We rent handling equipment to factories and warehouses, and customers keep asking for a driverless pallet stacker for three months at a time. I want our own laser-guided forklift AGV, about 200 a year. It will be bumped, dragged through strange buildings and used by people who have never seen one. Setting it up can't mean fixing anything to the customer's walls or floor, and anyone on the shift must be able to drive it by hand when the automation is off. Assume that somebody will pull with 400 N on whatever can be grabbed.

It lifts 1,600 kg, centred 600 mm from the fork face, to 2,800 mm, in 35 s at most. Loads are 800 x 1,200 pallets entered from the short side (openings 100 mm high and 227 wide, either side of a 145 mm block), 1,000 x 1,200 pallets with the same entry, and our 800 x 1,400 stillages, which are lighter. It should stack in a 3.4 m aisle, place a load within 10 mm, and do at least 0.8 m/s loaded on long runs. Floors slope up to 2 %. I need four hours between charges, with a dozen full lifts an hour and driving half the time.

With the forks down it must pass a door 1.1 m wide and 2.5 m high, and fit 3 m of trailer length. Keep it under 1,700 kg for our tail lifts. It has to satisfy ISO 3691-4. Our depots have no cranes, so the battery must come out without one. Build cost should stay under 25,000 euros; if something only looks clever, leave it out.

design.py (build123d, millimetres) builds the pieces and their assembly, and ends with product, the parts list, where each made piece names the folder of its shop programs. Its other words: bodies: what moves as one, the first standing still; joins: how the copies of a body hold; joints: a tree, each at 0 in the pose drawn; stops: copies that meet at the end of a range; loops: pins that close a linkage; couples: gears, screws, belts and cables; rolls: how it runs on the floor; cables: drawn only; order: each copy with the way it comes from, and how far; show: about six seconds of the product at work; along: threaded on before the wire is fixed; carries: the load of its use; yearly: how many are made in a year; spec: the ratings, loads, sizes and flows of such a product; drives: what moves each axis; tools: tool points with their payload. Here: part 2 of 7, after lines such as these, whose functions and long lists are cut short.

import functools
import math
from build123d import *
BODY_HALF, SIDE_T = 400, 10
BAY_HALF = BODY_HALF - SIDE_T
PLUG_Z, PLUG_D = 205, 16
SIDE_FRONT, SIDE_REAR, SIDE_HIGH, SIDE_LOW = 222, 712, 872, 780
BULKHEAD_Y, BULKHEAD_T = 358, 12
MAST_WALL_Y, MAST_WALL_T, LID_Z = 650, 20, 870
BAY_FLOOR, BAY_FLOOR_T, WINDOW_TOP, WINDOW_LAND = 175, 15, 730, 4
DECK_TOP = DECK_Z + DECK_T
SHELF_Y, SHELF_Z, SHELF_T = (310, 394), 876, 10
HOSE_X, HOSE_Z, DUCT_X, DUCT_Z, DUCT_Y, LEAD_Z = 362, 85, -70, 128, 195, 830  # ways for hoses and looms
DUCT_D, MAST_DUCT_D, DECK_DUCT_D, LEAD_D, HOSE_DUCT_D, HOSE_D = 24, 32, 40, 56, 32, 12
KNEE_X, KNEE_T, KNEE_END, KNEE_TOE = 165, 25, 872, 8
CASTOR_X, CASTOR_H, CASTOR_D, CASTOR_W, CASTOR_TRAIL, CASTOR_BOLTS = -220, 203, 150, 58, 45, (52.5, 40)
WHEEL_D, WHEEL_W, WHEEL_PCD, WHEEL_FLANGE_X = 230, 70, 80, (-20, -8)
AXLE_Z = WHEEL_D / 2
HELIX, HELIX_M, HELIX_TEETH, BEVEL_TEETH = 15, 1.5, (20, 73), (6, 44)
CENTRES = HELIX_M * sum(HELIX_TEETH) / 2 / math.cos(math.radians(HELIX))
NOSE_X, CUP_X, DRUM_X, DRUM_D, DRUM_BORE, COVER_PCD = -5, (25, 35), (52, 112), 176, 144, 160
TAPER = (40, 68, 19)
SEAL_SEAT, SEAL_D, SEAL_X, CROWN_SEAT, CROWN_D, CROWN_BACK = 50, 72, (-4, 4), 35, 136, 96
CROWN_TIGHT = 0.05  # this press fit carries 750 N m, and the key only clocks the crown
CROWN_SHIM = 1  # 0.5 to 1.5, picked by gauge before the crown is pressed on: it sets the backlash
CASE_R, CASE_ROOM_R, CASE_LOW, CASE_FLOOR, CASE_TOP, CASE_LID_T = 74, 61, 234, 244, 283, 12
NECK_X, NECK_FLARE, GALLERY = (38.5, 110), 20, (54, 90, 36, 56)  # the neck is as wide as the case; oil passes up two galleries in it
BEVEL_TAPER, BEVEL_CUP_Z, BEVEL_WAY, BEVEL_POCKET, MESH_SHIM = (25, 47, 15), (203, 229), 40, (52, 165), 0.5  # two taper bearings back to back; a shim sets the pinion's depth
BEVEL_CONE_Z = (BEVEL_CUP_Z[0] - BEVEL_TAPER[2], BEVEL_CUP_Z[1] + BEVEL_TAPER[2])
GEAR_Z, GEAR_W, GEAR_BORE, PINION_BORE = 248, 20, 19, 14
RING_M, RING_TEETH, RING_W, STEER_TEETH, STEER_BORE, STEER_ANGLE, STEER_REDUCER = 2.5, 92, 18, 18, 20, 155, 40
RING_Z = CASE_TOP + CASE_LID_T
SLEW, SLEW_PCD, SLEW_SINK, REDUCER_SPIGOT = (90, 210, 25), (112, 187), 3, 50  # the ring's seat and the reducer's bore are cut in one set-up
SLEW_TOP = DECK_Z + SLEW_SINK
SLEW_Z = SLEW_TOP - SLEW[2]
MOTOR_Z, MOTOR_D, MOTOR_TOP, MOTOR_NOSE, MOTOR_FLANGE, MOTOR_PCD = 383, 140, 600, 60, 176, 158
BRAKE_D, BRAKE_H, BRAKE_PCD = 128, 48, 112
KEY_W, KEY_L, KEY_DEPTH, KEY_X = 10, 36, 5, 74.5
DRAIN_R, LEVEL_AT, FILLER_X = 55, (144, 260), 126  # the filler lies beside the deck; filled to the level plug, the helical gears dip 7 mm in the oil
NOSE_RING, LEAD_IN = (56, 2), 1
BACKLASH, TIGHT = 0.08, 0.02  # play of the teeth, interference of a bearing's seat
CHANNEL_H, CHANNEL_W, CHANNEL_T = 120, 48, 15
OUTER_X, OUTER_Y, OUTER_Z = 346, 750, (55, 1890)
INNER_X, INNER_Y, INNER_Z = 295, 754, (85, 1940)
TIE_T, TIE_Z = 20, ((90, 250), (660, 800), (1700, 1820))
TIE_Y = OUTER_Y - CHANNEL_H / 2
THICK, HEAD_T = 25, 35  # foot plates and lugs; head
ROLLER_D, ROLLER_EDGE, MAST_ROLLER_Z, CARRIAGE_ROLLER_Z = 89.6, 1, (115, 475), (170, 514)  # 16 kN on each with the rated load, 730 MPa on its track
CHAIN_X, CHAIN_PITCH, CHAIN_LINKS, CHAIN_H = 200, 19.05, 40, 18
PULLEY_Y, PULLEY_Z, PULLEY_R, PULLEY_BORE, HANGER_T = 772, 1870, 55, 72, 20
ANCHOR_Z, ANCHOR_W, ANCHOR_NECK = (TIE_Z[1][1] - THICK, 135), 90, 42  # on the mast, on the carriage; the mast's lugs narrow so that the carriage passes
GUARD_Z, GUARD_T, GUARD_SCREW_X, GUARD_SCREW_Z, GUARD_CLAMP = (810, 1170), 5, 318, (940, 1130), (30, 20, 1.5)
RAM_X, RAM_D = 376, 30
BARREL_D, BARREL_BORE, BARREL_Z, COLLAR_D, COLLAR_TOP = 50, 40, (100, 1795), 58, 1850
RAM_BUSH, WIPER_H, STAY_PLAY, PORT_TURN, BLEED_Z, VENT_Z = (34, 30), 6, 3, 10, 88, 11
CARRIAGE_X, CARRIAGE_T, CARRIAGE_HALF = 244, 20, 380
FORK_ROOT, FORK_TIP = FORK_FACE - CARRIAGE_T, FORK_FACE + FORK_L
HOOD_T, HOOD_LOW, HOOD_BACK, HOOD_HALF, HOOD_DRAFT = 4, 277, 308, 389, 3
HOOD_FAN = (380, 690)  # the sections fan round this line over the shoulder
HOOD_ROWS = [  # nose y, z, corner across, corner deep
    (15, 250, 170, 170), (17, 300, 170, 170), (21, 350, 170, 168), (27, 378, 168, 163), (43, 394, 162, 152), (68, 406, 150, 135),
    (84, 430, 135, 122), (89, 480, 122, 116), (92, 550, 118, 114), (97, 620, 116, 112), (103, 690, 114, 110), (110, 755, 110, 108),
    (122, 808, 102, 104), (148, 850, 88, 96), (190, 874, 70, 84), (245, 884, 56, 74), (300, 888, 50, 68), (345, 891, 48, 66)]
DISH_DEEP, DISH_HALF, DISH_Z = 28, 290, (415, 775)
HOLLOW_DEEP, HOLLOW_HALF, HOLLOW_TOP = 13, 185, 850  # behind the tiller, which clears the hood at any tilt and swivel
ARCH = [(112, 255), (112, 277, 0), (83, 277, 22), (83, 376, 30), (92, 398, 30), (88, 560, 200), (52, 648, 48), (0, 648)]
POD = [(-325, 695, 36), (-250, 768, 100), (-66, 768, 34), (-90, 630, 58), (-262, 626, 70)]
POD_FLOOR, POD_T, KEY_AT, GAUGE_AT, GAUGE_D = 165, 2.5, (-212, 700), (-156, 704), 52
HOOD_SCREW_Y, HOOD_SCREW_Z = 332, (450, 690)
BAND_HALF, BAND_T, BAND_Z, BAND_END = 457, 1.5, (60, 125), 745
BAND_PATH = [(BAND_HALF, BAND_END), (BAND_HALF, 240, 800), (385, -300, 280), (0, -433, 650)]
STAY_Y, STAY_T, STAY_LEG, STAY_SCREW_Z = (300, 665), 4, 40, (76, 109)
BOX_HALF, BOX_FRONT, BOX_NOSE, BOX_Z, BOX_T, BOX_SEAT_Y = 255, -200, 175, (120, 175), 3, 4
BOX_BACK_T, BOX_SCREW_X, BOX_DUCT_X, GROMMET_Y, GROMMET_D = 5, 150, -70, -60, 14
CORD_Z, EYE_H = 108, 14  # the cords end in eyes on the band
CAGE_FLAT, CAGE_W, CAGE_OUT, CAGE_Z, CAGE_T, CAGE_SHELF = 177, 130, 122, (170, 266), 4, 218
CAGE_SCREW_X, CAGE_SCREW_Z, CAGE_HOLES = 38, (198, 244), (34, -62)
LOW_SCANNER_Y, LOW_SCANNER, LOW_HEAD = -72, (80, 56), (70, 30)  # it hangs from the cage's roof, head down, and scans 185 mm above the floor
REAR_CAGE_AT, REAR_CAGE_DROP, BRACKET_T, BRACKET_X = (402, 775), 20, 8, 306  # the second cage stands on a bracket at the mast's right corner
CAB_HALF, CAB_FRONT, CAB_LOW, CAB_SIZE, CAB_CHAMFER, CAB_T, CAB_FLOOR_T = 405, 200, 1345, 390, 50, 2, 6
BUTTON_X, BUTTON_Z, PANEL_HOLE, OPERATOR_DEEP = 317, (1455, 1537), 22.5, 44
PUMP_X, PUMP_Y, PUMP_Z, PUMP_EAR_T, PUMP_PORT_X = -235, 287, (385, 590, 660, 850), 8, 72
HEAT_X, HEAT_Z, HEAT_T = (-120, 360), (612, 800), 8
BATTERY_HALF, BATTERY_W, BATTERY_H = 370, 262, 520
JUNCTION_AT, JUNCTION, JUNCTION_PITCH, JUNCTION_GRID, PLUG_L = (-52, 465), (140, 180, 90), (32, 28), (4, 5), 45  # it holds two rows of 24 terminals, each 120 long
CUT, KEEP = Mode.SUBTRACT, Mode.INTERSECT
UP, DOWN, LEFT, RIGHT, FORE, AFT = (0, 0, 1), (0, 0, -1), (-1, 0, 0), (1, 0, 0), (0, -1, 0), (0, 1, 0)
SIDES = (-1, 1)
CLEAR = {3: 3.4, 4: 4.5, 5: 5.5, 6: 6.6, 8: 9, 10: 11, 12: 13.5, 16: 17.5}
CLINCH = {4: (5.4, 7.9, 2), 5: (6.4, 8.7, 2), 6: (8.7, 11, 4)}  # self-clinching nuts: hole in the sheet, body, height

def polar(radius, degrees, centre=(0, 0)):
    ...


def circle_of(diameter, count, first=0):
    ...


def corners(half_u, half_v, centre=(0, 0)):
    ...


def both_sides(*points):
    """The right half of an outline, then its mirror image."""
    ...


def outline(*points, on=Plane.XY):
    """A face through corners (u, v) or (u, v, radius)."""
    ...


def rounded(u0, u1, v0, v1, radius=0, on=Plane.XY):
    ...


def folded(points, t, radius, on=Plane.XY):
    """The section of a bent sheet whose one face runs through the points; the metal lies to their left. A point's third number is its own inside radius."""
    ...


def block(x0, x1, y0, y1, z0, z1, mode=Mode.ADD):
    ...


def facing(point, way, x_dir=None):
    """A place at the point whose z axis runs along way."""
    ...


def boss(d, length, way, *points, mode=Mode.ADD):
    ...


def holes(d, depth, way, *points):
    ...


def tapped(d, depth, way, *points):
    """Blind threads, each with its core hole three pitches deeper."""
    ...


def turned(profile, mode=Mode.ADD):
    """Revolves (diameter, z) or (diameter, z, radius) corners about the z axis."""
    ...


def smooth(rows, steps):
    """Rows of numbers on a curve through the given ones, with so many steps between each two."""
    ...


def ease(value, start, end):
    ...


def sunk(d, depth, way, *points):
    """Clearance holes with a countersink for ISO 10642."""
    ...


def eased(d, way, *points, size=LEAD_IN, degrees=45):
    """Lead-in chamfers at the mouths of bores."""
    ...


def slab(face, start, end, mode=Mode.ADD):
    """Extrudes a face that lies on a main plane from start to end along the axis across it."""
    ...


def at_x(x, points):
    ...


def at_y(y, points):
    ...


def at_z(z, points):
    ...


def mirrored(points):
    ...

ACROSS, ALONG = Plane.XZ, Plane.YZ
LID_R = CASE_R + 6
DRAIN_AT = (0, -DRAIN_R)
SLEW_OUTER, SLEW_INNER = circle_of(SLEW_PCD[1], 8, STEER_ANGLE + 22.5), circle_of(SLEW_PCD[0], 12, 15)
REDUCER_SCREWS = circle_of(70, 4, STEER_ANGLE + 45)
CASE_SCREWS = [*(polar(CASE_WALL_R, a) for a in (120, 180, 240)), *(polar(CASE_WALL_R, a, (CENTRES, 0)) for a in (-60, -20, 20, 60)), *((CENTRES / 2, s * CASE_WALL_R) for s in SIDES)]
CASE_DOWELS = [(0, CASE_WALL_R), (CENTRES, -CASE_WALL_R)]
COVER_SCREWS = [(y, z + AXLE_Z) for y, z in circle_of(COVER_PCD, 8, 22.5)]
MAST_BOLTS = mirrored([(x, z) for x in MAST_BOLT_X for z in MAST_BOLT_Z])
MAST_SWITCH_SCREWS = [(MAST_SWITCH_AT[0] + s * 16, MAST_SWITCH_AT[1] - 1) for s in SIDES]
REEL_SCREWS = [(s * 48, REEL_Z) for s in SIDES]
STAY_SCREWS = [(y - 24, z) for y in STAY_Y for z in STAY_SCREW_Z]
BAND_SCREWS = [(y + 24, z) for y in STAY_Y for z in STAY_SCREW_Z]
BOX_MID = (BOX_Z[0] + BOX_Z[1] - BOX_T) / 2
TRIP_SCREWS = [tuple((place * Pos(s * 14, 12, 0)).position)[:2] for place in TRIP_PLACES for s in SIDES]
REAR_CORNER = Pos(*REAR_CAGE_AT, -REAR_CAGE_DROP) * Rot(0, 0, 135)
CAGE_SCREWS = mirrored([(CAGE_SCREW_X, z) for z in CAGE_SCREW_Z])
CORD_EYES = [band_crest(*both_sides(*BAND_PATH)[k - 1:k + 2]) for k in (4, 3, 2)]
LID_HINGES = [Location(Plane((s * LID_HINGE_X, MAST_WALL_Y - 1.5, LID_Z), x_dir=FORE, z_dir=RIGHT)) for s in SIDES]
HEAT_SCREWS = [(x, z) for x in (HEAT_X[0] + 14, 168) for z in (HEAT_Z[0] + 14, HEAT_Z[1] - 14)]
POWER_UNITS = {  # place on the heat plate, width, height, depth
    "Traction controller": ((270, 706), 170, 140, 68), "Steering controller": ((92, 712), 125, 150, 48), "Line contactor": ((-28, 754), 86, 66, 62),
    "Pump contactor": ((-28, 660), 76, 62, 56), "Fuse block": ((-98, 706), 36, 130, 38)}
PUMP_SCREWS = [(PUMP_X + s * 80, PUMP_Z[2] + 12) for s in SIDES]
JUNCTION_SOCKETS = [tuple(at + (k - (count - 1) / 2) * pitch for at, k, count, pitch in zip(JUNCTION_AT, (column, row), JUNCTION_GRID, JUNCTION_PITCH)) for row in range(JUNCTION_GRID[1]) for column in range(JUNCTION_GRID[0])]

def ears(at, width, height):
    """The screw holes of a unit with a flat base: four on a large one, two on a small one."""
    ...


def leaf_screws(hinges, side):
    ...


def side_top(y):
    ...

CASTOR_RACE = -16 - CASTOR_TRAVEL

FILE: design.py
def make_castor_plunger():
    z = CASTOR_RACE
    with BuildPart() as plunger:  # collar, shank, race and king pin
        turned([(0, 70), (60, 70), (60, 60), (50, 60), (50, z + 8), (92, z + 8), (92, z), (30, z), (30, z - 10.2), (46, z - 10.2), (46, z - 15), (0, z - 15)])
    return plunger.part


CASTOR_AXLE = (CASTOR_TRAIL, CASTOR_D / 2 - CASTOR_H)


def make_castor_fork():
    y, z = CASTOR_AXLE
    with BuildPart() as fork:
        slab(outline((-38, CASTOR_RACE - 0.1), (-38, CASTOR_RACE - 18), (y - 14, z - 20, 16), (y + 26, z - 20, 18), (50, CASTOR_RACE - 0.1), on=ALONG), -38, 38)
        block(-31, 31, -50, 90, z - 30, CASTOR_RACE - 10, CUT)
        holes(30.2, 12, DOWN, (0, 0, CASTOR_RACE + 1))
        boss(19.9, 76, RIGHT, (-38, y, z))
    return fork.part


def make_castor_wheel():
    half = CASTOR_W / 2
    with BuildPart() as wheel:
        turned([(20, -30.8), (44, -30.8), (48, -12), (112, -12), (116, -half), (CASTOR_D, -half, 6), (CASTOR_D, half, 6), (116, half), (112, 12), (48, 12), (44, 30.8), (20, 30.8)])
    return wheel.part


def make_battery_lid():
    front, rear = SHELF_Y[1] + 4, MAST_WALL_Y - 3
    with BuildPart() as lid:
        slab(folded([(BODY_HALF, SIDE_LOW), (BODY_HALF, LID_Z), (-BODY_HALF, LID_Z), (-BODY_HALF, SIDE_LOW)], CAB_T, 8, on=ACROSS), front, rear)
        slab(outline((front, side_top(front)), (rear - 30, side_top(rear - 30)), (rear, side_top(rear) + 20), (rear, 0), (front, 0), on=ALONG), -BODY_HALF, BODY_HALF, CUT)  # its flanges rest on the side plates
        holes(CLINCH[4][0], CAB_T, DOWN, *leaf_screws(LID_HINGES, 1))
        slab(rounded(-50, 50, front + 25, front + 50, 12), LID_Z - CAB_T, LID_Z, CUT)  # hand hole
    return lid.part


CELL_X = [(k - 5.5) * (2 * BATTERY_HALF - 10) / 12 for k in range(12)]


def make_battery_tray():
    with BuildPart() as tray:
        slab(rounded(-BATTERY_HALF, BATTERY_HALF, -BATTERY_W / 2, BATTERY_W / 2, 5), 0, BATTERY_H)
        block(5 - BATTERY_HALF, BATTERY_HALF - 5, 5 - BATTERY_W / 2, BATTERY_W / 2 - 5, 5, BATTERY_H, CUT)
        slab(outline((-65, BATTERY_H - 18, 4), (0, BATTERY_H - 70, 18), (65, BATTERY_H - 18, 4), on=ALONG), -BATTERY_HALF, BATTERY_HALF, CUT)  # lifting eyes
        for s in SIDES:
            block(s * BATTERY_HALF, s * (BATTERY_HALF + 18), -70, 70, 315, 390)  # pads that centre it between the side plates
    return tray.part


def make_battery_cells():
    top = BATTERY_H - 5
    with BuildPart() as cells:
        block(5 - BATTERY_HALF, BATTERY_HALF - 5, 5 - BATTERY_W / 2, BATTERY_W / 2 - 5, 5, top)
        for a, b in zip(CELL_X, CELL_X[1:]):
            block((a + b) / 2 - 1, (a + b) / 2 + 1, -BATTERY_W, BATTERY_W, top - 8, top, CUT)
        boss(34, 18, UP, *[(x, 0, top) for x in CELL_X])  # vent plugs
        boss(24, 22, UP, *[(x, s * 75, top) for x in CELL_X for s in SIDES])  # poles
        for k, (a, b) in enumerate(zip(CELL_X, CELL_X[1:])):
            block(a, b, (-1) ** k * 67, (-1) ** k * 83, top + 8, top + 18)  # links
    return cells.part


def make_battery_chock():
    with BuildPart() as bar:
        block(-10, 10, -55, 55, 0, 25)
        holes(CLEAR[8], 25, UP, *[(0, s * 35, 0) for s in SIDES])
    return bar.part


def make_hole_plug():
    with BuildPart() as plug:
        turned([(0, -12), (PLUG_D - 1, -12), (PLUG_D + 0.8, -10), (PLUG_D + 0.8, 0), (PLUG_D + 3, 0), (PLUG_D + 2, 2, 1), (0, 2)])
    return plug.part


# ---------------------------------------------------------------- bumper and low scanners

def make_bumper_band():
    with BuildPart() as band:
        slab(folded(both_sides(*BAND_PATH)[::-1], BAND_T, 0), *BAND_Z)
        holes(CLEAR[6], 2 * BAND_HALF, RIGHT, *at_x(-BAND_HALF, BAND_SCREWS))
        with Locations(*CORD_EYES):
            holes(CLEAR[5], 2 * BAND_T, DOWN, (0, 0, BAND_T / 2))
    return band.part


def make_cord_eye():
    with BuildPart() as eye:
        boss(9, 9, UP, (0, 0, 0))
        slab(rounded(-6, 6, 8, EYE_H + 6, 6, on=ACROSS), -2, 2)
        holes(6, 4, AFT, (0, -2, EYE_H))
        holes(5, 7.5, UP, (0, 0, 0))
    return eye.part


def make_bumper_stay():
    out, middle = BAND_HALF - BAND_T - BODY_HALF, sum(BAND_Z) / 2
    with BuildPart() as stay:
        slab(folded([(STAY_T, -STAY_LEG), (STAY_T, -STAY_T / 2), (out, -STAY_T / 2), (out, STAY_LEG)], STAY_T, STAY_T), BAND_Z[0] - middle, BAND_Z[1] - middle)
        holes(CLEAR[8], STAY_T, RIGHT, *[(0, y - STAY_Y[0], z - middle) for y, z in STAY_SCREWS[:2]])
        holes(CLINCH[6][0], STAY_T, LEFT, *[(out, y - STAY_Y[0], z - middle) for y, z in BAND_SCREWS[:2]])
    return stay.part


def make_box_lid():
    with BuildPart() as lid:
        slab(outline(*both_sides((BOX_NOSE, BOX_FRONT, 70), (BOX_HALF, BOX_FRONT + 70, 70), (BOX_HALF, BOX_SEAT_Y))), BOX_Z[1] - BOX_T, BOX_Z[1])
        holes(CLEAR[4], BOX_T, DOWN, *at_z(BOX_Z[1], TRIP_SCREWS))
    return lid.part


def make_box_wall():
    side, front = BOX_HALF - 10, BOX_FRONT + 10
    path = [(-side, BOX_SEAT_Y - BOX_BACK_T), (-side, front + 55), (-side + 70, front), (side - 70, front), (side, front + 55), (side, BOX_SEAT_Y - BOX_BACK_T)]
    with BuildPart() as wall:
        slab(folded(path, BOX_T, BOX_T), BOX_Z[0], BOX_Z[1] - BOX_T)
        for a, b in zip(path[1:4], path[2:5]):  # a window for each cord
            face = Plane((Vector(*a, BOX_MID) + Vector(*b, BOX_MID)) / 2, x_dir=Vector(*b) - Vector(*a), z_dir=(b[1] - a[1], a[0] - b[0], 0))
            extrude(rounded(-24, 24, -14, 14, 4, on=face), 2 * BOX_T, both=True, mode=CUT)
        holes(GROMMET_D, BOX_T, RIGHT, (-side, GROMMET_Y, BOX_MID))  # the scanner's lead
        holes(14, BOX_T, AFT, *at_y(front, mirrored([(BOX_SCREW_X, BOX_MID)])))  # for the driver
    return wall.part


def make_box_back():
    with BuildPart() as back:
        slab(rounded(10 - BOX_HALF, BOX_HALF - 10, BOX_Z[0], BOX_Z[1] - BOX_T, on=ACROSS), -BOX_BACK_T, 0)
        holes(CLEAR[8], BOX_BACK_T, FORE, *at_y(0, mirrored([(BOX_SCREW_X, BOX_MID)])))
        holes(DUCT_D, BOX_BACK_T, FORE, (BOX_DUCT_X, 0, BOX_MID))
    return back.part


def make_grommet(hole, panel):
    lip, bore = hole + 4, hole - 4
    with BuildPart() as grommet:
        turned([(bore, 2), (lip, 2), (lip, 0), (hole, 0), (hole, -panel), (hole + 1.4, -panel), (hole - 1, -panel - 2), (bore, -panel - 2)])
    return grommet.part


def make_bumper_switch():
    with BuildPart() as switch:
        slab(rounded(-20, 20, -8, 48, 3), -36, 0)
        boss(12, 20, FORE, (0, -8, -26))  # plunger, held out by the cord
        slab(hexagon(14).moved(facing((0, 0, -26), FORE)), -17, -11)  # this nut tensions the cord
        holes(5, 12, RIGHT, (-6, -23, -26))  # eye
        tapped(4, 8, DOWN, *[(s * 14, 12, 0) for s in SIDES])
    return switch.part


CAGE_PLAN = [(CAGE_W / 2 - 38, -CAGE_OUT, 12), (CAGE_W / 2, 42 - CAGE_OUT, 12)]


def make_scanner_cage():
    with BuildPart() as cage:
        slab(folded([(-CAGE_OUT, CAGE_Z[0]), (0, CAGE_Z[0]), (0, CAGE_Z[1] - CAGE_T)], CAGE_T, CAGE_T, on=ALONG), -CAGE_W / 2, CAGE_W / 2)
        slab(outline(*both_sides(*CAGE_PLAN, (CAGE_W / 2, 1))), *CAGE_Z, KEEP)
        holes(CLEAR[8], CAGE_T, FORE, *at_y(0, CAGE_SCREWS))
    return cage.part


def make_cage_roof():
    with BuildPart() as roof:
        slab(outline(*both_sides(*CAGE_PLAN, (CAGE_W / 2, 0))), -CAGE_T, 0)
        holes(CLEAR[5], CAGE_T, DOWN, *at_z(0, mirrored([CAGE_HOLES])))
    return roof.part


def make_cage_shelf():
    half = LOW_SCANNER[0] / 2 + 1
    with BuildPart() as shelf:
        slab(outline(*both_sides((half, LOW_SCANNER_Y + half, 10), (half, -CAGE_OUT + 18, 2), (CAGE_W / 2, 42 - CAGE_OUT, 12), (CAGE_W / 2, -CAGE_T))), 0, CAGE_T)
    return shelf.part


def make_cage_bracket():
    face = OUTER_Y + CHANNEL_H / 2 + BRACKET_T
    knee, foot = (tuple((REAR_CORNER.inverse() * Pos(x, face)).position)[:2] for x in (sum(REAR_CAGE_AT) - face, BRACKET_X))
    with BuildPart() as bracket:  # welded to the outer channel's rear flange; it stands 3 mm clear of the cylinder
        slab(folded([(-CAGE_SCREW_X - 16, 0), knee, foot], BRACKET_T, 10), *CAGE_Z)
        holes(8, BRACKET_T, AFT, *at_y(0, CAGE_SCREWS))
    return bracket.part


LOW_SCANNER_HOLES = mirrored([(CAGE_HOLES[0], CAGE_HOLES[1] - LOW_SCANNER_Y)])
LOW_PLUG = (LOW_SCANNER[0] / 2 + 14, 0, -16)


def make_low_scanner_base():
    half, high = LOW_SCANNER[0] / 2, LOW_SCANNER[1]
    with BuildPart() as base:
        slab(rounded(-half, half, -half, half, 18), -high, 0)
        boss(12, LOW_PLUG[0] - half, LEFT, LOW_PLUG)  # M12 plug
        tapped(5, 10, DOWN, *at_z(0, LOW_SCANNER_HOLES))
    return base.part


def make_low_scanner_head():
    (d, high), top = LOW_HEAD, -LOW_SCANNER[1]
    with BuildPart() as head:
        turned([(0, top - high), (d - 6, top - high, 3), (d, top), (0, top)])
    return head.part


# ---------------------------------------------------------------- hood

@functools.cache
def hood_skin():
    """The outer face: a section with round corners for each row, dished in the middle."""
    slope, grid = math.tan(math.radians(HOOD_DRAFT)), []
    for y, z, across, deep in smooth(HOOD_ROWS, 6):
        nose = Vector(0, y, z)
        aim = Vector(0, HOOD_FAN[0], min(z, HOOD_FAN[1])) - nose
        straight, corner, row = HOOD_HALF - across, math.pi / 4 * (across + deep), []
        for k in range(41):
            along = (straight + corner + aim.length - 35 - deep) * k / 40
            turn = min(max((along - straight) / corner, 0), 1) * math.pi / 2
            x, p = min(along, straight) + across * math.sin(turn), nose + aim.normalized() * (deep * (1 - math.cos(turn)) + max(along - straight - corner, 0))
            dish = DISH_DEEP * (1 - ease(x, DISH_HALF - 75, DISH_HALF + 5)) * ease(z, DISH_Z[0] - 25, DISH_Z[0] + 20) * (1 - ease(z, DISH_Z[1] - 45, DISH_Z[1] + 12))
            hollow = HOLLOW_DEEP * (1 - ease(x, HOLLOW_HALF - 90, HOLLOW_HALF)) * ease(z, DISH_Z[0] - 25, DISH_Z[0] + 20) * (1 - ease(z, HOLLOW_TOP - 55, HOLLOW_TOP))
            row.append(Vector(x - slope * (HOOD_BACK - p.Y) * ease(x, straight, HOOD_HALF), p.Y + dish + hollow, p.Z))
        grid.append(row[::-1] + [Vector(-p.X, p.Y, p.Z) for p in row[1:]])
    return Face.make_surface_from_array_of_points(grid, tol=1, min_deg=3, max_deg=3)


@functools.cache
def hood_lining():
    """The inner face, one wall behind the outer."""
    skin, spots = hood_skin(), [[(u / 100, v / 70) for v in range(71)] for u in range(101)]
    return Face.make_surface_from_array_of_points([[skin.position_at(*p) - skin.normal_at(*p) * HOOD_T for p in row] for row in spots], tol=0.1, min_deg=3, max_deg=3)


def make_hood():
    with BuildPart() as hood:
        block(-BODY_HALF, BODY_HALF, 0, HOOD_BACK, HOOD_LOW, 1000)
        split(bisect_by=hood_skin(), keep=Keep.BOTTOM)
        split(bisect_by=hood_lining(), keep=Keep.TOP)
        slab(outline(*both_sides(*ARCH[:-1]), on=ACROSS), 0, 200, CUT)  # round the tongue and the tiller foot
        slab(outline(*POD, on=ACROSS), 0, 200, CUT)
    return hood.part


def pod_body(*rows):
    """A cup through sections of the pod's outline: the y of each, and its size."""
    rim = outline(*POD, on=ACROSS)
    return Solid.make_loft([rim.scale(size, about=rim.center()).moved(Pos(0, y, 0)).outer_wire() for y, size in rows], ruled=True)


POD_OUTSIDE, POD_INSIDE = [(101, 1), (152, 0.99), (POD_FLOOR + POD_T, 0.66)], [(100, 0.972), (150, 0.96), (POD_FLOOR, 0.645)]


def make_instrument_pod():
    with BuildPart() as pod:
        add(pod_body(*POD_OUTSIDE))
        add(pod_body(*POD_INSIDE), mode=CUT)
        split(bisect_by=hood_skin(), keep=Keep.BOTTOM)
        holes(PANEL_HOLE, 10, AFT, *at_y(POD_FLOOR - 1, [KEY_AT]))
        holes(GAUGE_D + 0.5, 10, AFT, *at_y(POD_FLOOR - 1, [GAUGE_AT]))
    return pod.part


def make_hood_block():
    inside = HOOD_HALF - HOOD_T - 0.1
    with BuildPart() as piece:
        slab(outline((inside - 6, HOOD_BACK - 35), (inside - 35 * math.tan(math.radians(HOOD_DRAFT)), HOOD_BACK - 35), (inside, HOOD_BACK + 1), (BAY_HALF, HOOD_BACK + 1), (BAY_HALF, HOOD_SCREW_Y + 9),
                     (inside - 8, HOOD_SCREW_Y + 9)), -12, 12)
        holes(7, 10, LEFT, (BAY_HALF, HOOD_SCREW_Y, 0))  # heat-set insert M6
        holes(CLEAR[6], 30, LEFT, (BAY_HALF, HOOD_SCREW_Y, 0))
    return piece.part


# ---------------------------------------------------------------- drive and steering

def teeth(module, count, helix=0):
    """The section of an involute gear, with a tooth on the x axis."""
    lean = math.cos(math.radians(helix))
    pitch, pressure = module * count / 2 / lean, math.atan(math.tan(math.radians(20)) / lean)
    base, tip, root = pitch * math.cos(pressure), pitch + module, pitch - 1.25 * module
    involute = lambda a: math.tan(a) - a
    half = lambda r: math.degrees(math.pi / 2 / count - BACKLASH / 2 / pitch + involute(pressure) - involute(math.acos(min(base / r, 1))))
    low = max(base, root)
    flank = [(r, half(r)) for r in (low, (low + tip) / 2 - module / 5, tip)]
    edges = []
    for k in range(count):
        turn = 360 * k / count
        rise, fall = [polar(r, turn - a) for r, a in flank], [polar(r, turn + a) for r, a in reversed(flank)]
        before, after, following = polar(root, turn - flank[0][1]), polar(root, turn + flank[0][1]), polar(root, turn + 360 / count - flank[0][1])
        edges += [Edge.make_three_point_arc(*rise), Edge.make_line(rise[2], fall[0]), Edge.make_three_point_arc(*fall), Edge.make_line(after, following)]
        if low > root:
            edges += [Edge.make_line(before, rise[0]), Edge.make_line(fall[2], after)]
    return Face(Wire(edges))


def helical(count, width, hand):
    twist = hand * math.degrees(width * math.sin(math.radians(HELIX)) / (HELIX_M * count / 2))
    return Solid.extrude_linear_with_rotation(teeth(HELIX_M, count, HELIX), (0, 0, 0), (0, 0, width), twist)


def keyed_bore(d, key, low, high):
    holes(d, high - low, UP, (0, 0, low))
    block(0, d / 2 + 0.45 * key, -key / 2, key / 2, low, high, CUT)


def shaft_key(d, key, low, high):
    block(0, d / 2 + 0.4 * key, -key / 2, key / 2, low, high)


def case_plan(radius):
    return rounded(-radius, CENTRES + radius, -radius, radius, radius)


def about_axle(profile, mode=Mode.ADD):
    """Revolves (diameter, x) corners about the wheel's axle."""
    revolve(outline(*[(p[1], AXLE_Z + p[0] / 2, *p[2:]) for p in profile], on=ACROSS), Axis((0, 0, AXLE_Z), RIGHT), mode=mode)


def drum(d, start, end, draft):
    """A round body on the axle; its two faces lean away from the parting by these slopes."""
    near, far = start + draft[0] * d, end - draft[1] * d
    with BuildPart(mode=Mode.PRIVATE) as body:
        about_axle([(0, start - 2), (d, start - 2, 7), (d, end), (0, end)])
        slab(outline((start, 0), (near, -d), (far, -d), *[(end, 0)] * (far < end), (far, d), (near, d)), 0, 2 * AXLE_Z, KEEP)
    return body.part


def case_neck():
    """From the drum up into the floor and the side walls of the upper case."""
    low, top, half, sections = AXLE_Z + 25, CASE_LOW + 6, CASE_R - 2, []
    for y in (-half - 1, 0, half + 1):
        near, far = NECK_X[0] + 0.03 * abs(y), NECK_X[1] - 0.02 * abs(y)
        sections.append(outline((near, low), (far, low), (far, CASE_LOW - NECK_FLARE, 12), (far + top - CASE_LOW + NECK_FLARE, top), (near - 10, top), (near, top - 10, 8), on=ACROSS.offset(-y)))
    with BuildPart(mode=Mode.PRIVATE) as neck:
        loft(sections, ruled=True)
        slab(case_plan(half), low, top, KEEP)
    return neck.part


def gear_case_outside(stock=0.0):
    """The casting's outside; stock lies, with its draft, on the two faces that are machined."""
    with BuildPart() as case:
        slab(case_plan(CASE_R), CASE_LOW, CASE_TOP + 2 * stock)
        slab(outline((0, CASE_LOW), (CASE_R + 1, CASE_LOW + 2.5), (CASE_R + 1, CASE_TOP + 0.75 * stock), (0, CASE_TOP + 1.5 * stock), (-CASE_R - 1, CASE_TOP + 0.75 * stock), (-CASE_R - 1, CASE_LOW + 2.5), on=ALONG), -200, 200, KEEP)
        add([drum(90, NOSE_X, DRUM_X[0], (0.02, 0)), drum(DRUM_D, WHEEL_W / 2 + 3, DRUM_X[1] + 1.6 * stock, (0.03, 0.01 * stock))])
        add(case_neck())
    return case.part


def gear_case_room(prints=0.0):
    """What the core leaves free; prints carry it on past the three openings."""
    with BuildPart() as room:
        about_axle([(0, NOSE_X - prints), (TAPER[1] - 8, NOSE_X - prints), (TAPER[1] - 8, DRUM_X[0]), (DRUM_BORE - 4, DRUM_X[0], 5), (DRUM_BORE - 4, DRUM_X[1] + prints), (0, DRUM_X[1] + prints)])
        with BuildPart() as upper:
            slab(case_plan(CASE_ROOM_R), CASE_FLOOR, CASE_TOP + prints)
            fillet(upper.edges().group_by(Axis.Z)[0], 3)
        pocket, floor = BEVEL_POCKET
        mouth = BEVEL_CONE_Z[0]
        revolve(outline((CENTRES, floor), (CENTRES + pocket / 2, floor, 3), (CENTRES + pocket / 2, mouth), (CENTRES + BEVEL_WAY / 2, mouth + 7), (CENTRES + BEVEL_WAY / 2, CASE_FLOOR), (CENTRES, CASE_FLOOR), on=ACROSS),
                Axis((CENTRES, 0, 0), UP))  # the cone leads the lower cup in
        for s in SIDES:
            slab(rounded(*GALLERY[:2], *sorted(s * y for y in GALLERY[2:]), 8), AXLE_Z + 30, CASE_FLOOR)
    return room.part


CASE_MOUTHS = [  # bore, way in, mouth and length of each lead-in: seal, outer cup, inner cup, cover, upper cup of the pinion
    (SEAL_D, RIGHT, (NOSE_X, 0, AXLE_Z), LEAD_IN), (TAPER[1] - TIGHT, RIGHT, (SEAL_X[1], 0, AXLE_Z), LEAD_IN), (TAPER[1] - TIGHT, LEFT, (DRUM_X[0], 0, AXLE_Z), LEAD_IN),
    (DRUM_BORE, LEFT, (DRUM_X[1], 0, AXLE_Z), 2 * LEAD_IN), (BEVEL_TAPER[1] - TIGHT, DOWN, (CENTRES, 0, CASE_FLOOR), LEAD_IN)]


def make_gear_case():
    cup, small_cup = TAPER[1] - TIGHT, BEVEL_TAPER[1] - TIGHT
    with BuildPart() as case:
        add(gear_case_outside())
        add(gear_case_room(), mode=CUT)
        holes(SEAL_D, SEAL_X[1] - NOSE_X, RIGHT, (NOSE_X, 0, AXLE_Z))
        holes(cup, CUP_X[0] - NOSE_X, RIGHT, (NOSE_X, 0, AXLE_Z))
        holes(cup, DRUM_X[0] - CUP_X[1], RIGHT, (CUP_X[1], 0, AXLE_Z))
        holes(DRUM_BORE, 9, LEFT, (DRUM_X[1], 0, AXLE_Z))
        holes(small_cup, BEVEL_CUP_Z[0] - BEVEL_CONE_Z[0], DOWN, (CENTRES, 0, BEVEL_CUP_Z[0]))
        holes(small_cup, CASE_FLOOR - BEVEL_CUP_Z[1], UP, (CENTRES, 0, BEVEL_CUP_Z[1]))
        for d, way, mouth, size in CASE_MOUTHS:
            eased(d, way, mouth, size=size, degrees=30)
        holes(18, 4, RIGHT, (LEVEL_AT[0], 0, LEVEL_AT[1]))  # seat of the level plug
        holes(10, 14, LEFT, (LEVEL_AT[0], 0, LEVEL_AT[1]))  # M10 x 1
        tapped(6, 15, LEFT, *at_x(DRUM_X[1], COVER_SCREWS))
        tapped(6, 16, DOWN, *at_z(CASE_TOP, CASE_SCREWS))
        holes(6, 12, DOWN, *at_z(CASE_TOP, CASE_DOWELS))
    return case.part


def case_lid_blank(stock=0.0):
    """The lid as it is cut and drilled; stock stays in the motor's bore."""
    with BuildPart() as lid:
        slab(case_plan(LID_R), 0, CASE_LID_T)
        holes(MOTOR_NOSE - 2 * stock, CASE_LID_T, UP, (0, 0, 0))
        holes(8, CASE_LID_T, UP, *at_z(0, SLEW_INNER))
        holes(10, CASE_LID_T, UP, (FILLER_X, 0, 0))  # M10 x 1
        sunk(6, CASE_LID_T, DOWN, *at_z(CASE_LID_T, CASE_SCREWS))
        holes(6.05, CASE_LID_T, UP, *at_z(0, CASE_DOWELS))
    return lid.part


def make_case_lid():
    with BuildPart() as lid:
        add(case_lid_blank())
        eased(MOTOR_NOSE, DOWN, (0, 0, CASE_LID_T), size=2 * LEAD_IN, degrees=30)
    return lid.part


COVER_T_DRIVE = 8


def make_case_cover():
    spigot, root = DRUM_BORE - 0.1, DRUM_BORE - 4.6
    with BuildPart() as cover:
        turned([(126, 0), (126, -8), (spigot - 2, -8), (spigot, -7), (spigot, -6), (root, -6), (root, -2), (spigot, -2), (spigot, 0), (DRUM_D, 0), (DRUM_D, COVER_T_DRIVE - 1), (DRUM_D - 2, COVER_T_DRIVE), (0, COVER_T_DRIVE), (0, 0)])
        holes(CLEAR[6], COVER_T_DRIVE, UP, *at_z(0, circle_of(COVER_PCD, 8, 22.5)))
        holes(10, COVER_T_DRIVE, UP, (*DRAIN_AT, 0))  # M10 x 1
    return cover.part


def make_oil_plug():
    with BuildPart() as plug:
        turned([(0, -8), (10, -8), (10, 0), (14, 0), (14, 3.5), (13, 4), (0, 4)])
        slab(hexagon(5), -1, 4, CUT)
    return plug.part


def make_filler_plug():
    with BuildPart() as plug:
        turned([(0, -8), (10, -8), (10, 0), (13, 0), (13, 16, 2), (0, 16)])
        slab(hexagon(5), 11, 16, CUT)
        holes(3, 16, UP, (0, 0, -8))  # the case breathes here
        holes(2, 13, RIGHT, (-6.5, 0, 6))
    return plug.part


def make_o_ring(bore, cord):
    with BuildPart() as ring:
        Torus((bore + cord) / 2, cord / 2)
    return ring.part


def make_wheel_shaft():
    (outer, inner), shoulder, hub, end = WHEEL_FLANGE_X, CUP_X[0] - TAPER[2], CUP_X[1] + TAPER[2], CROWN_BACK - 1.5
    with BuildPart() as shaft:
        turned([(0, outer - 12), (38, outer - 12), (39.9, outer - 11), (39.9, outer), (104, outer), (104, inner), (SEAL_SEAT, inner), (SEAL_SEAT, shoulder - 3), (SEAL_SEAT - 2.2, shoulder), (TAPER[0] + TIGHT, shoulder), (TAPER[0] + TIGHT, hub - 1.5),
                (TAPER[0] - 2, hub - 0.5), (CROWN_SEAT + CROWN_TIGHT, hub - 0.5), (CROWN_SEAT + CROWN_TIGHT, end - 2), (CROWN_SEAT - 1.5, end), (0, end)])  # a 20 degree cone leads the seal's lip onto its track
        holes(12, inner - outer, UP, *at_z(outer, circle_of(WHEEL_PCD, 5)))
        tapped(12, 24, DOWN, (0, 0, end))
        slab(rounded(-KEY_W / 2, KEY_W / 2, KEY_X - KEY_L / 2, KEY_X + KEY_L / 2, KEY_W / 2, on=ALONG), CROWN_SEAT / 2 - KEY_DEPTH, CROWN_SEAT, CUT)
    return shaft.part


def make_wheel_key():
    with BuildPart() as key:
        slab(rounded(-KEY_W / 2, KEY_W / 2, KEY_X - KEY_L / 2, KEY_X + KEY_L / 2, KEY_W / 2, on=ALONG), CROWN_SEAT / 2 - KEY_DEPTH, CROWN_SEAT / 2 + 3)
    return key.part


def make_wheel_centre():
    half = WHEEL_W / 2
    with BuildPart() as centre:
        turned([(40, -half + 3), (150, -half + 3), (156, -half), (190, -half), (190, half), (168, half), (160, WHEEL_FLANGE_X[0], 6), (40, WHEEL_FLANGE_X[0])])
        holes(CLEAR[12], half, UP, *at_z(-half, circle_of(WHEEL_PCD, 5)))
    return centre.part


def make_wheel_tyre():
    half = WHEEL_W / 2
    with BuildPart() as tyre:
        turned([(190, -half), (WHEEL_D, -half + 1, 5), (WHEEL_D, half - 1, 5), (190, half)])
    return tyre.part


def make_taper_cup():
    with BuildPart() as cup:
        turned([(55.2, 0), (TAPER[1], 0, 1), (TAPER[1], 14.5), (62.6, 14.5)])
    return cup.part


def make_taper_cone():
    with BuildPart() as cone:  # the rollers and their cage are drawn as one ring
        turned([(TAPER[0], 0), (48, 0), (48, 1), (55.6, 1), (62.5, 14.5), (53, 16.5), (53, TAPER[2]), (TAPER[0], TAPER[2], 1)])
    return cone.part


def make_cone_spacer():
    return washer(TAPER[0] + 8, TAPER[0] + 0.1, CUP_X[1] - CUP_X[0])  # the crown bolt clamps both cones against it; it is faced to the measured bearings, and sets their preload


def make_crown_shim():
    return washer(CROWN_SEAT + 10, CROWN_SEAT + 0.2, CROWN_SHIM)


def make_shaft_seal():
    with BuildPart() as seal:
        turned([(SEAL_SEAT, 0), (SEAL_D, 0), (SEAL_D, 8), (SEAL_D - 4, 8), (SEAL_D - 4, 2), (SEAL_SEAT + 5, 2), (SEAL_SEAT + 5, 7), (SEAL_SEAT, 7)])
    return seal.part


BEVEL_SLOPE = BEVEL_TEETH[0] / BEVEL_TEETH[1]


def make_crown_wheel():
    inner, hub = CROWN_D - 46, CUP_X[1] + TAPER[2] + CROWN_SHIM
    with BuildPart() as crown:
        turned([(0, hub), (50, hub), (50, CROWN_BACK - 12), (inner, CROWN_BACK - 12), (inner, CENTRES + BEVEL_SLOPE * inner / 2 + 0.3), (CROWN_D, CENTRES + BEVEL_SLOPE * CROWN_D / 2 + 0.3), (CROWN_D, CROWN_BACK), (0, CROWN_BACK)])
        keyed_bore(CROWN_SEAT, KEY_W, hub, CROWN_BACK)
    return crown.part

def make_bevel_pinion():
    low, high, top = CROWN_D / 2 - 23, CROWN_D / 2, GEAR_Z + GEAR_W - 0.5
    shoulder, seat, d, end = BEVEL_CONE_Z[0] - MESH_SHIM, BEVEL_CONE_Z[1] - 0.3, BEVEL_TAPER[0], GEAR_BORE - 0.02
    with BuildPart() as pinion:
        turned([(0, AXLE_Z + low), (2 * BEVEL_SLOPE * low, AXLE_Z + low), (2 * BEVEL_SLOPE * high, AXLE_Z + high), (2 * BEVEL_SLOPE * high, AXLE_Z + high + 1), (31, AXLE_Z + high + 2), (31, shoulder),
                (d + TIGHT, shoulder), (d + TIGHT, seat - 1), (d - 1, seat), (end, seat), (end, top - 1), (end - 2, top), (0, top)])
        shaft_key(GEAR_BORE, 6, GEAR_Z - 2, top - 2)
        tapped(8, 19, DOWN, (0, 0, top))
    return pinion.part


def make_bevel_cup():
    with BuildPart() as cup:
        turned([(37.8, 0), (BEVEL_TAPER[1], 0, 0.6), (BEVEL_TAPER[1], 11.5), (43.2, 11.5)])
    return cup.part


def make_bevel_cone():
    bore, outside, width = BEVEL_TAPER
    with BuildPart() as cone:  # the rollers and their cage are drawn as one ring
        turned([(bore, 0), (33, 0), (33, 1), (38.2, 1), (43.1, 11.5), (36, 13), (36, width), (bore, width, 0.6)])
    return cone.part


def make_bevel_spacer():
    return washer(BEVEL_TAPER[0] + 7, BEVEL_TAPER[0] + 0.1, BEVEL_CUP_Z[1] - BEVEL_CUP_Z[0])  # the end bolt clamps both cones against it; its length sets their preload


def make_mesh_shim():
    return washer(BEVEL_TAPER[0] + 10, BEVEL_TAPER[0] + 0.1, MESH_SHIM)


def inner_ring(bore, outside, width):
    with BuildPart() as ring:
        turned([(bore, 0), (bore + 0.32 * (outside - bore), 0), (bore + 0.32 * (outside - bore), width), (bore, width)])
    return ring.part


def outer_ring(bore, outside, width, corner=0.3):
    inside = bore + 0.32 * (outside - bore) + 0.2
    with BuildPart() as ring:
        turned([(inside, 0), (outside, 0, corner), (outside, width, corner), (inside, width)])
    return ring.part


def make_helical_wheel():
    hub = BEVEL_CONE_Z[1] - GEAR_Z
    with BuildPart() as gear:
        add(helical(HELIX_TEETH[1], GEAR_W, -1))
        boss(32, -hub, DOWN, (0, 0, 0))
        keyed_bore(GEAR_BORE, 6, hub, GEAR_W)
    return gear.part


def make_motor_pinion():
    with BuildPart() as gear:
        add(helical(HELIX_TEETH[0], GEAR_W, 1))
        keyed_bore(PINION_BORE - TIGHT, 4, 0, GEAR_W)
    return gear.part


def make_ring_gear():
    hub = SLEW_Z - RING_Z
    with BuildPart() as gear:
        extrude(teeth(RING_M, RING_TEETH), RING_W)
        turned([(0, RING_W), (134, RING_W), (134, hub), (SLEW[0] - 0.04, hub), (SLEW[0] - 0.04, hub + 5), (SLEW[0] - 2, hub + 6), (0, hub + 6)])
        holes(MOTOR_NOSE + 4, 30, UP, (0, 0, 0))
        holes(CLEAR[8], hub, UP, *at_z(0, SLEW_INNER))
    return gear.part


def make_steering_pinion():
    with BuildPart() as gear:
        extrude(teeth(RING_M, STEER_TEETH), RING_W + 2)
        keyed_bore(STEER_BORE, 6, 0, RING_W + 2)
    return gear.part


def washer(outside, hole, t):
    with BuildPart() as disc:
        boss(outside, t, UP, (0, 0, 0))
        holes(hole, t, UP, (0, 0, 0))
    return disc.part


def make_end_washer():
    return washer(30, CLEAR[8], 4)


def make_crown_washer():
    return washer(46, CLEAR[12], 4)


SLEW_TRACK = [(147.5, 5.5), (161.5, 12.5), (147.5, 19.5)]


def make_slewing_outer_ring():
    with BuildPart() as ring:
        turned([(148, 0), (SLEW[1], 0, 1), (SLEW[1], SLEW[2], 1), (148, SLEW[2]), *[(d + 0.5, z) for d, z in reversed(SLEW_TRACK)]])
        holes(10, SLEW[2], UP, *at_z(0, SLEW_OUTER))
    return ring.part


def make_slewing_inner_ring():
    with BuildPart() as ring:  # the row of rollers is drawn as a ridge
        turned([(SLEW[0], 0, 1), (147.5, 0), *SLEW_TRACK, (147.5, SLEW[2]), (SLEW[0], SLEW[2], 1)])
        holes(CLEAR[8], SLEW[2], UP, *at_z(0, SLEW_INNER))
        holes(14, 9, DOWN, *at_z(SLEW[2], SLEW_INNER[::2]))
    return ring.part


def make_motor_adaptor():
    top = MOTOR_Z - SLEW_TOP
    with BuildPart() as ring:
        turned([(MOTOR_NOSE + 4, -6), (SLEW[0] - 2, -6), (SLEW[0] - 0.05, -5), (SLEW[0] - 0.05, 0), (136, 0), (136, top - 14), (MOTOR_FLANGE, top - 14), (MOTOR_FLANGE, top - 0.5), (MOTOR_FLANGE - 1, top), (MOTOR_NOSE + 4, top)])
        sunk(8, top, DOWN, *at_z(top, SLEW_INNER[1::2]))
        holes(8, 14, DOWN, *at_z(top, circle_of(MOTOR_PCD, 4, 45)))
    return ring.part


NOSE_RING_Z, ROTOR_TOP = CASE_TOP + 5, MOTOR_TOP + BRAKE_H - 2


def make_traction_motor():
    nose, root = CASE_TOP + 1, NOSE_RING[0] + 0.8
    with BuildPart() as motor:
        turned([(25.2, nose), (MOTOR_NOSE - 2, nose), (MOTOR_NOSE - 0.05, nose + 1), (MOTOR_NOSE - 0.05, NOSE_RING_Z - 1.4), (root, NOSE_RING_Z - 1.4), (root, NOSE_RING_Z + 1.4), (MOTOR_NOSE - 0.05, NOSE_RING_Z + 1.4),
                (MOTOR_NOSE - 0.05, MOTOR_Z), (MOTOR_FLANGE, MOTOR_Z), (MOTOR_FLANGE, MOTOR_Z + 12), (MOTOR_D, MOTOR_Z + 12),
                *[(MOTOR_D - d, MOTOR_Z + z + rise) for z in range(40, 150, 20) for d, rise in ((0, 0), (6, 2), (6, 8), (0, 10))], (MOTOR_D, MOTOR_TOP, 4), (25.2, MOTOR_TOP),
                (25.2, MOTOR_TOP - 25), (81, MOTOR_TOP - 25), (81, MOTOR_Z + 25), (25.2, MOTOR_Z + 25)])
        block(-35, 35, 55, 78, MOTOR_TOP - 50, MOTOR_TOP - 10)  # terminal block
        holes(CLEAR[8], 12, UP, *at_z(MOTOR_Z, circle_of(MOTOR_PCD, 4, 45)))
        tapped(6, 14, DOWN, *at_z(MOTOR_TOP, circle_of(BRAKE_PCD, 3, 90)))
    return motor.part


def make_traction_rotor():
    shoulder = GEAR_Z + GEAR_W
    with BuildPart() as rotor:
        turned([(0, GEAR_Z), (PINION_BORE - 1, GEAR_Z), (PINION_BORE + 0.02, GEAR_Z + 1), (PINION_BORE + 0.02, shoulder), (25, shoulder), (25, MOTOR_Z + 25.2), (80, MOTOR_Z + 25.2), (80, MOTOR_TOP - 25.2), (25, MOTOR_TOP - 25.2),
                (25, MOTOR_TOP), (19, MOTOR_TOP), (19, ROTOR_TOP - 1), (17, ROTOR_TOP), (0, ROTOR_TOP)])
        tapped(8, 21, DOWN, (0, 0, ROTOR_TOP))
        shaft_key(PINION_BORE, 4, GEAR_Z + 2, shoulder - 2)
        shaft_key(19, 6, MOTOR_TOP + 1, MOTOR_TOP + 19)
    return rotor.part


def make_brake_body():
    with BuildPart() as body:
        turned([(102, 0), (BRAKE_D, 0), (BRAKE_D, BRAKE_H, 2), (35, BRAKE_H), (35, 9.3), (102, 9.3)])
        holes(CLEAR[6], BRAKE_H, UP, *at_z(0, circle_of(BRAKE_PCD, 3, 90)))
        tapped(4, 8, DOWN, *[(s * 36, 0, BRAKE_H) for s in SIDES])
    return body.part


def make_brake_disc():
    with BuildPart() as disc:
        turned([(0, 0.1), (100, 0.1), (100, 9.1), (34, 9.1), (34, 20), (0, 20)])
        keyed_bore(19, 6, 0, 20)
    return disc.part


def make_motor_encoder():
    with BuildPart() as cap:
        slab(rounded(-44, 44, -12, 12, 12), 0, 4)
        turned([(0, 0), (56, 0), (56, 24, 3), (0, 24)])
        holes(CLEAR[4], 4, UP, *[(s * 36, 0, 0) for s in SIDES])
        holes(22, 6, UP, (0, 0, 0))  # the magnet turns in here
    return cap.part


def make_magnet_screw():
    with BuildPart() as screw:  # a sensor reads the magnet in its head across 2.7 mm of air; its zero is taught once it is tight
        add(make_screw("ISO4017", 8, 20))
        boss(8, 0.3, DOWN, (0, 0, HEXAGON[8][1]), mode=CUT)
    return screw.part


def make_steering_motor():
    with BuildPart() as motor:  # planetary reducer, motor and encoder cap, one above the other
        turned([(28.2, -4), (REDUCER_SPIGOT - 1, -4), (REDUCER_SPIGOT - 0.03, -3.5), (REDUCER_SPIGOT - 0.03, 0), (90, 0), (90, 96), (84, 96), (84, 205), (70, 205), (70, 232, 4), (0, 232), (0, 50.2), (40.2, 50.2), (40.2, 29.8), (28.2, 29.8)])
        tapped(6, 13, UP, *at_z(0, REDUCER_SCREWS))
    return motor.part


STEER_PINION_Z = RING_Z - 1


def make_steering_shaft():
    low, shoulder = STEER_PINION_Z + 0.5 - DECK_TOP, STEER_PINION_Z + RING_W + 2 - DECK_TOP
    with BuildPart() as shaft:
        turned([(0, low), (STEER_BORE - 2, low), (STEER_BORE - 0.02, low + 1), (STEER_BORE - 0.02, shoulder), (28, shoulder), (28, 30), (40, 30), (40, 50), (0, 50)])
        shaft_key(STEER_BORE, 6, low + 2, shoulder - 2)
        tapped(8, 19, UP, (0, 0, low))
    return shaft.part


# ---------------------------------------------------------------- pump unit and power electrics

TANK_SCREWS = corners(73, 52)


def make_oil_tank():
    with BuildPart() as tank:
        slab(rounded(-95, 95, -100, 66, 25), *PUMP_Z[:2])
        fillet(tank.edges().group_by(Axis.Z)[0], 12)
        boss(30, 24, UP, (45, -82, PUMP_Z[1]))  # filler and breather
        tapped(6, 14, DOWN, *at_z(PUMP_Z[1], TANK_SCREWS))
    return tank.part


PUMP_PORT_Z = PUMP_Z[1] + 26


def make_valve_block():
    back = BULKHEAD_Y - PUMP_Y
    with BuildPart() as valves:
        block(-62, 62, -52, back, *PUMP_Z[1:3])
        slab(rounded(-82, 82, -62, 62, 8), PUMP_Z[1], PUMP_Z[1] + 8)
        holes(CLEAR[6], 8, UP, *at_z(PUMP_Z[1], TANK_SCREWS))
        for s in SIDES:
            boss(38, 44, (s, 0, 0), (s * 62, -20, PUMP_Z[1] + 42))  # blocking valve and proportional lowering valve, one behind the other in the return
            boss(20, PUMP_PORT_X - 62, (s, 0, 0), (s * 62, 30, PUMP_PORT_Z))  # hose ports
            slab(rounded(*sorted((s * 56, s * 92)), PUMP_Z[2] - 26, PUMP_Z[2] + 26, 6, on=ACROSS), back - PUMP_EAR_T, back)
        boss(22, 18, FORE, (-20, -52, PUMP_Z[1] + 30))  # relief valve
        holes(CLEAR[10], PUMP_EAR_T, FORE, *[(x - PUMP_X, back, z) for x, z in PUMP_SCREWS])
    return valves.part


def make_pump_motor():
    with BuildPart() as motor:
        turned([(0, PUMP_Z[2]), (104, PUMP_Z[2]), (126, PUMP_Z[2] + 14), (126, PUMP_Z[3] - 14, 8), (0, PUMP_Z[3] - 14)])
        boss(14, 16, RIGHT, *[(59, s * 18, PUMP_Z[3] - 50) for s in SIDES])  # terminals
    return motor.part


def make_heat_plate():
    with BuildPart() as plate:
        slab(rounded(*HEAT_X, *HEAT_Z, 8, on=ACROSS), 0, HEAT_T)
        holes(CLEAR[6], HEAT_T, AFT, *at_y(0, HEAT_SCREWS))
        holes(5, HEAT_T, AFT, *at_y(0, [p for at, width, height, depth in POWER_UNITS.values() for p in ears(at, width, height)]))
    return plate.part


def flanged_unit(width, height, depth, screw=5):
    """A sealed case on a flat base 4 thick, with a row of terminals; it stands toward -y."""
    lengthwise = width >= height
    with BuildPart() as unit:
        slab(rounded(-width / 2, width / 2, -height / 2, height / 2, 4, on=ACROSS), -4, 0)
        u, v = width / 2 - (15 if lengthwise else 2), height / 2 - (2 if lengthwise else 15)
        slab(rounded(-u, u, -v, v, 6, on=ACROSS), 10 - depth, -4)
        count = 5 if min(width, height) > 100 else 2
        boss(12, 10, FORE, *[((k - (count - 1) / 2) * 22 * (u > 20), 10 - depth, (v - 14) if u > 20 else (k - 0.5) * 50) for k in range(count)])
        holes(CLEAR[screw], 4, FORE, *at_y(0, ears((0, 0), width, height)))
    return unit.part


def make_junction_box():
    width, height, depth = JUNCTION
    body = rounded(2 - width / 2, width / 2 - 2, 15 - height / 2, height / 2 - 15, 6, on=ACROSS)
    with BuildPart() as box:  # all its sockets are in the lid, where a hand reaches them
        slab(rounded(-width / 2, width / 2, -height / 2, height / 2, 4, on=ACROSS), -4, 0)
        slab(body, 10 - depth, -4)
        boss(16, 10, FORE, *[(x - JUNCTION_AT[0], 10 - depth, z - JUNCTION_AT[1]) for x, z in JUNCTION_SOCKETS])
        holes(CLEAR[6], 4, FORE, *at_y(0, ears((0, 0), width, height)))
    return box.part


def make_disconnect_switch():
    with BuildPart() as switch:
        block(-38, 38, -20, 20, -66, 0)
        boss(10, SHELF_T + 26, UP, (0, 0, 0))
        tapped(5, 10, DOWN, *[(s * 28, 0, 0) for s in SIDES])
    return switch.part


def make_disconnect_knob():
    with BuildPart() as knob:
        turned([(10, 10), (26, 10), (44, 30), (46, 42, 4), (0, 42), (0, 26), (10, 26)])
    return knob.part


# ---------------------------------------------------------------- mast, cylinders and carriage

def channel(low, high):
    """A mast channel with its back on y = 0, open toward +y."""
    half = CHANNEL_H / 2
    slab(outline(*both_sides((half, 0), (half, CHANNEL_W), (half - CHANNEL_T, CHANNEL_W), (half - CHANNEL_T, CHANNEL_T))), low, high)


def outer_channel(front):
    with BuildPart() as rail:
        channel(*OUTER_Z)
        tapped(5, 9, (front, 0, 0), *[(-front * CHANNEL_H / 2, OUTER_X - GUARD_SCREW_X, z) for z in GUARD_SCREW_Z])
    return rail.part


def make_left_outer_channel():
    return outer_channel(-1)


def make_right_outer_channel():
    return outer_channel(1)


def inner_channel(front):
    with BuildPart() as rail:
        channel(*INNER_Z)
        holes(25, CHANNEL_T, AFT, *[(front * (OUTER_Y - INNER_Y), 0, z) for z in MAST_ROLLER_Z])
    return rail.part


def make_left_inner_channel():
    return inner_channel(-1)


def make_right_inner_channel():
    return inner_channel(1)


def tie(low, high):
    slab(rounded(8 - OUTER_X, OUTER_X - 8, low, high, 10, on=ACROSS), -TIE_T, 0)
    bolts = [p for p in MAST_BOLTS if low < p[1] < high]
    if bolts:
        holes(12, TIE_T, FORE, *at_y(0, bolts))


def make_lower_tie():
    with BuildPart() as plate:
        tie(*TIE_Z[0])
        for s in SIDES:
            slab(rounded(s * KNEE_X - KNEE_T, s * KNEE_X + KNEE_T, 0, BAY_FLOOR + 10, 12, on=ACROSS), -TIE_T, 0, CUT)  # round the legs' knees
        holes(MAST_DUCT_D, TIE_T, FORE, (DUCT_X, 0, DUCT_Z))
        tapped(5, 12, DOWN, *[(x, y - TIE_Y, TIE_Z[0][1]) for x, y in MAST_SWITCH_SCREWS])
        tapped(5, 10, FORE, *at_y(0, REEL_SCREWS))
    return plate.part


def make_middle_tie():
    with BuildPart() as plate:
        tie(*TIE_Z[1])
    return plate.part


def make_top_tie():
    with BuildPart() as plate:
        tie(*TIE_Z[2])
    return plate.part


def make_mast_foot():
    with BuildPart() as plate:
        slab(outline((-84, -60), (28, -60, 20), (28, 60, 20), (-84, 60)), -THICK, 0)
        sunk(12, THICK, UP, (0, 0, -THICK))
    return plate.part


def make_cylinder_stay():
    reach, slot = RAM_X - OUTER_X, BARREL_D / 2 + STAY_PLAY
    with BuildPart() as plate:  # the barrel has play in it and leans with the mast head, so the rollers guide the mast and the rams don't
        slab(outline((-reach, -50), (slot + 10, -38, 32), (slot + 10, 38, 32), (-reach, 50), (-reach, slot), (slot, slot, slot), (slot, -slot, slot), (-reach, -slot)), 0, 8)
    return plate.part


def make_mast_anchor_lug():
    with BuildPart() as lug:
        slab(outline(*both_sides((ANCHOR_W / 2, TIE_Y + PULLEY_R - PULLEY_Y), (ANCHOR_NECK / 2, -2, 10), (ANCHOR_NECK / 2, 22, 15))), 0, THICK)
        holes(CLEAR[16], THICK, UP, (0, 0, 0))
    return lug.part


def make_carriage_anchor_lug():
    cheek, plate = CARRIAGE_X - CARRIAGE_T - CHAIN_X, FORK_ROOT - PULLEY_Y - PULLEY_R
    with BuildPart() as lug:  # welded into the corner between the carriage's cheek and its plate
        slab(outline((-24, -24, 15), (cheek, -36), (cheek, plate - 8), (cheek - 8, plate), (-45, plate)), -THICK / 2, THICK / 2)
        holes(CLEAR[16], THICK, UP, (0, 0, -THICK / 2))
    return lug.part
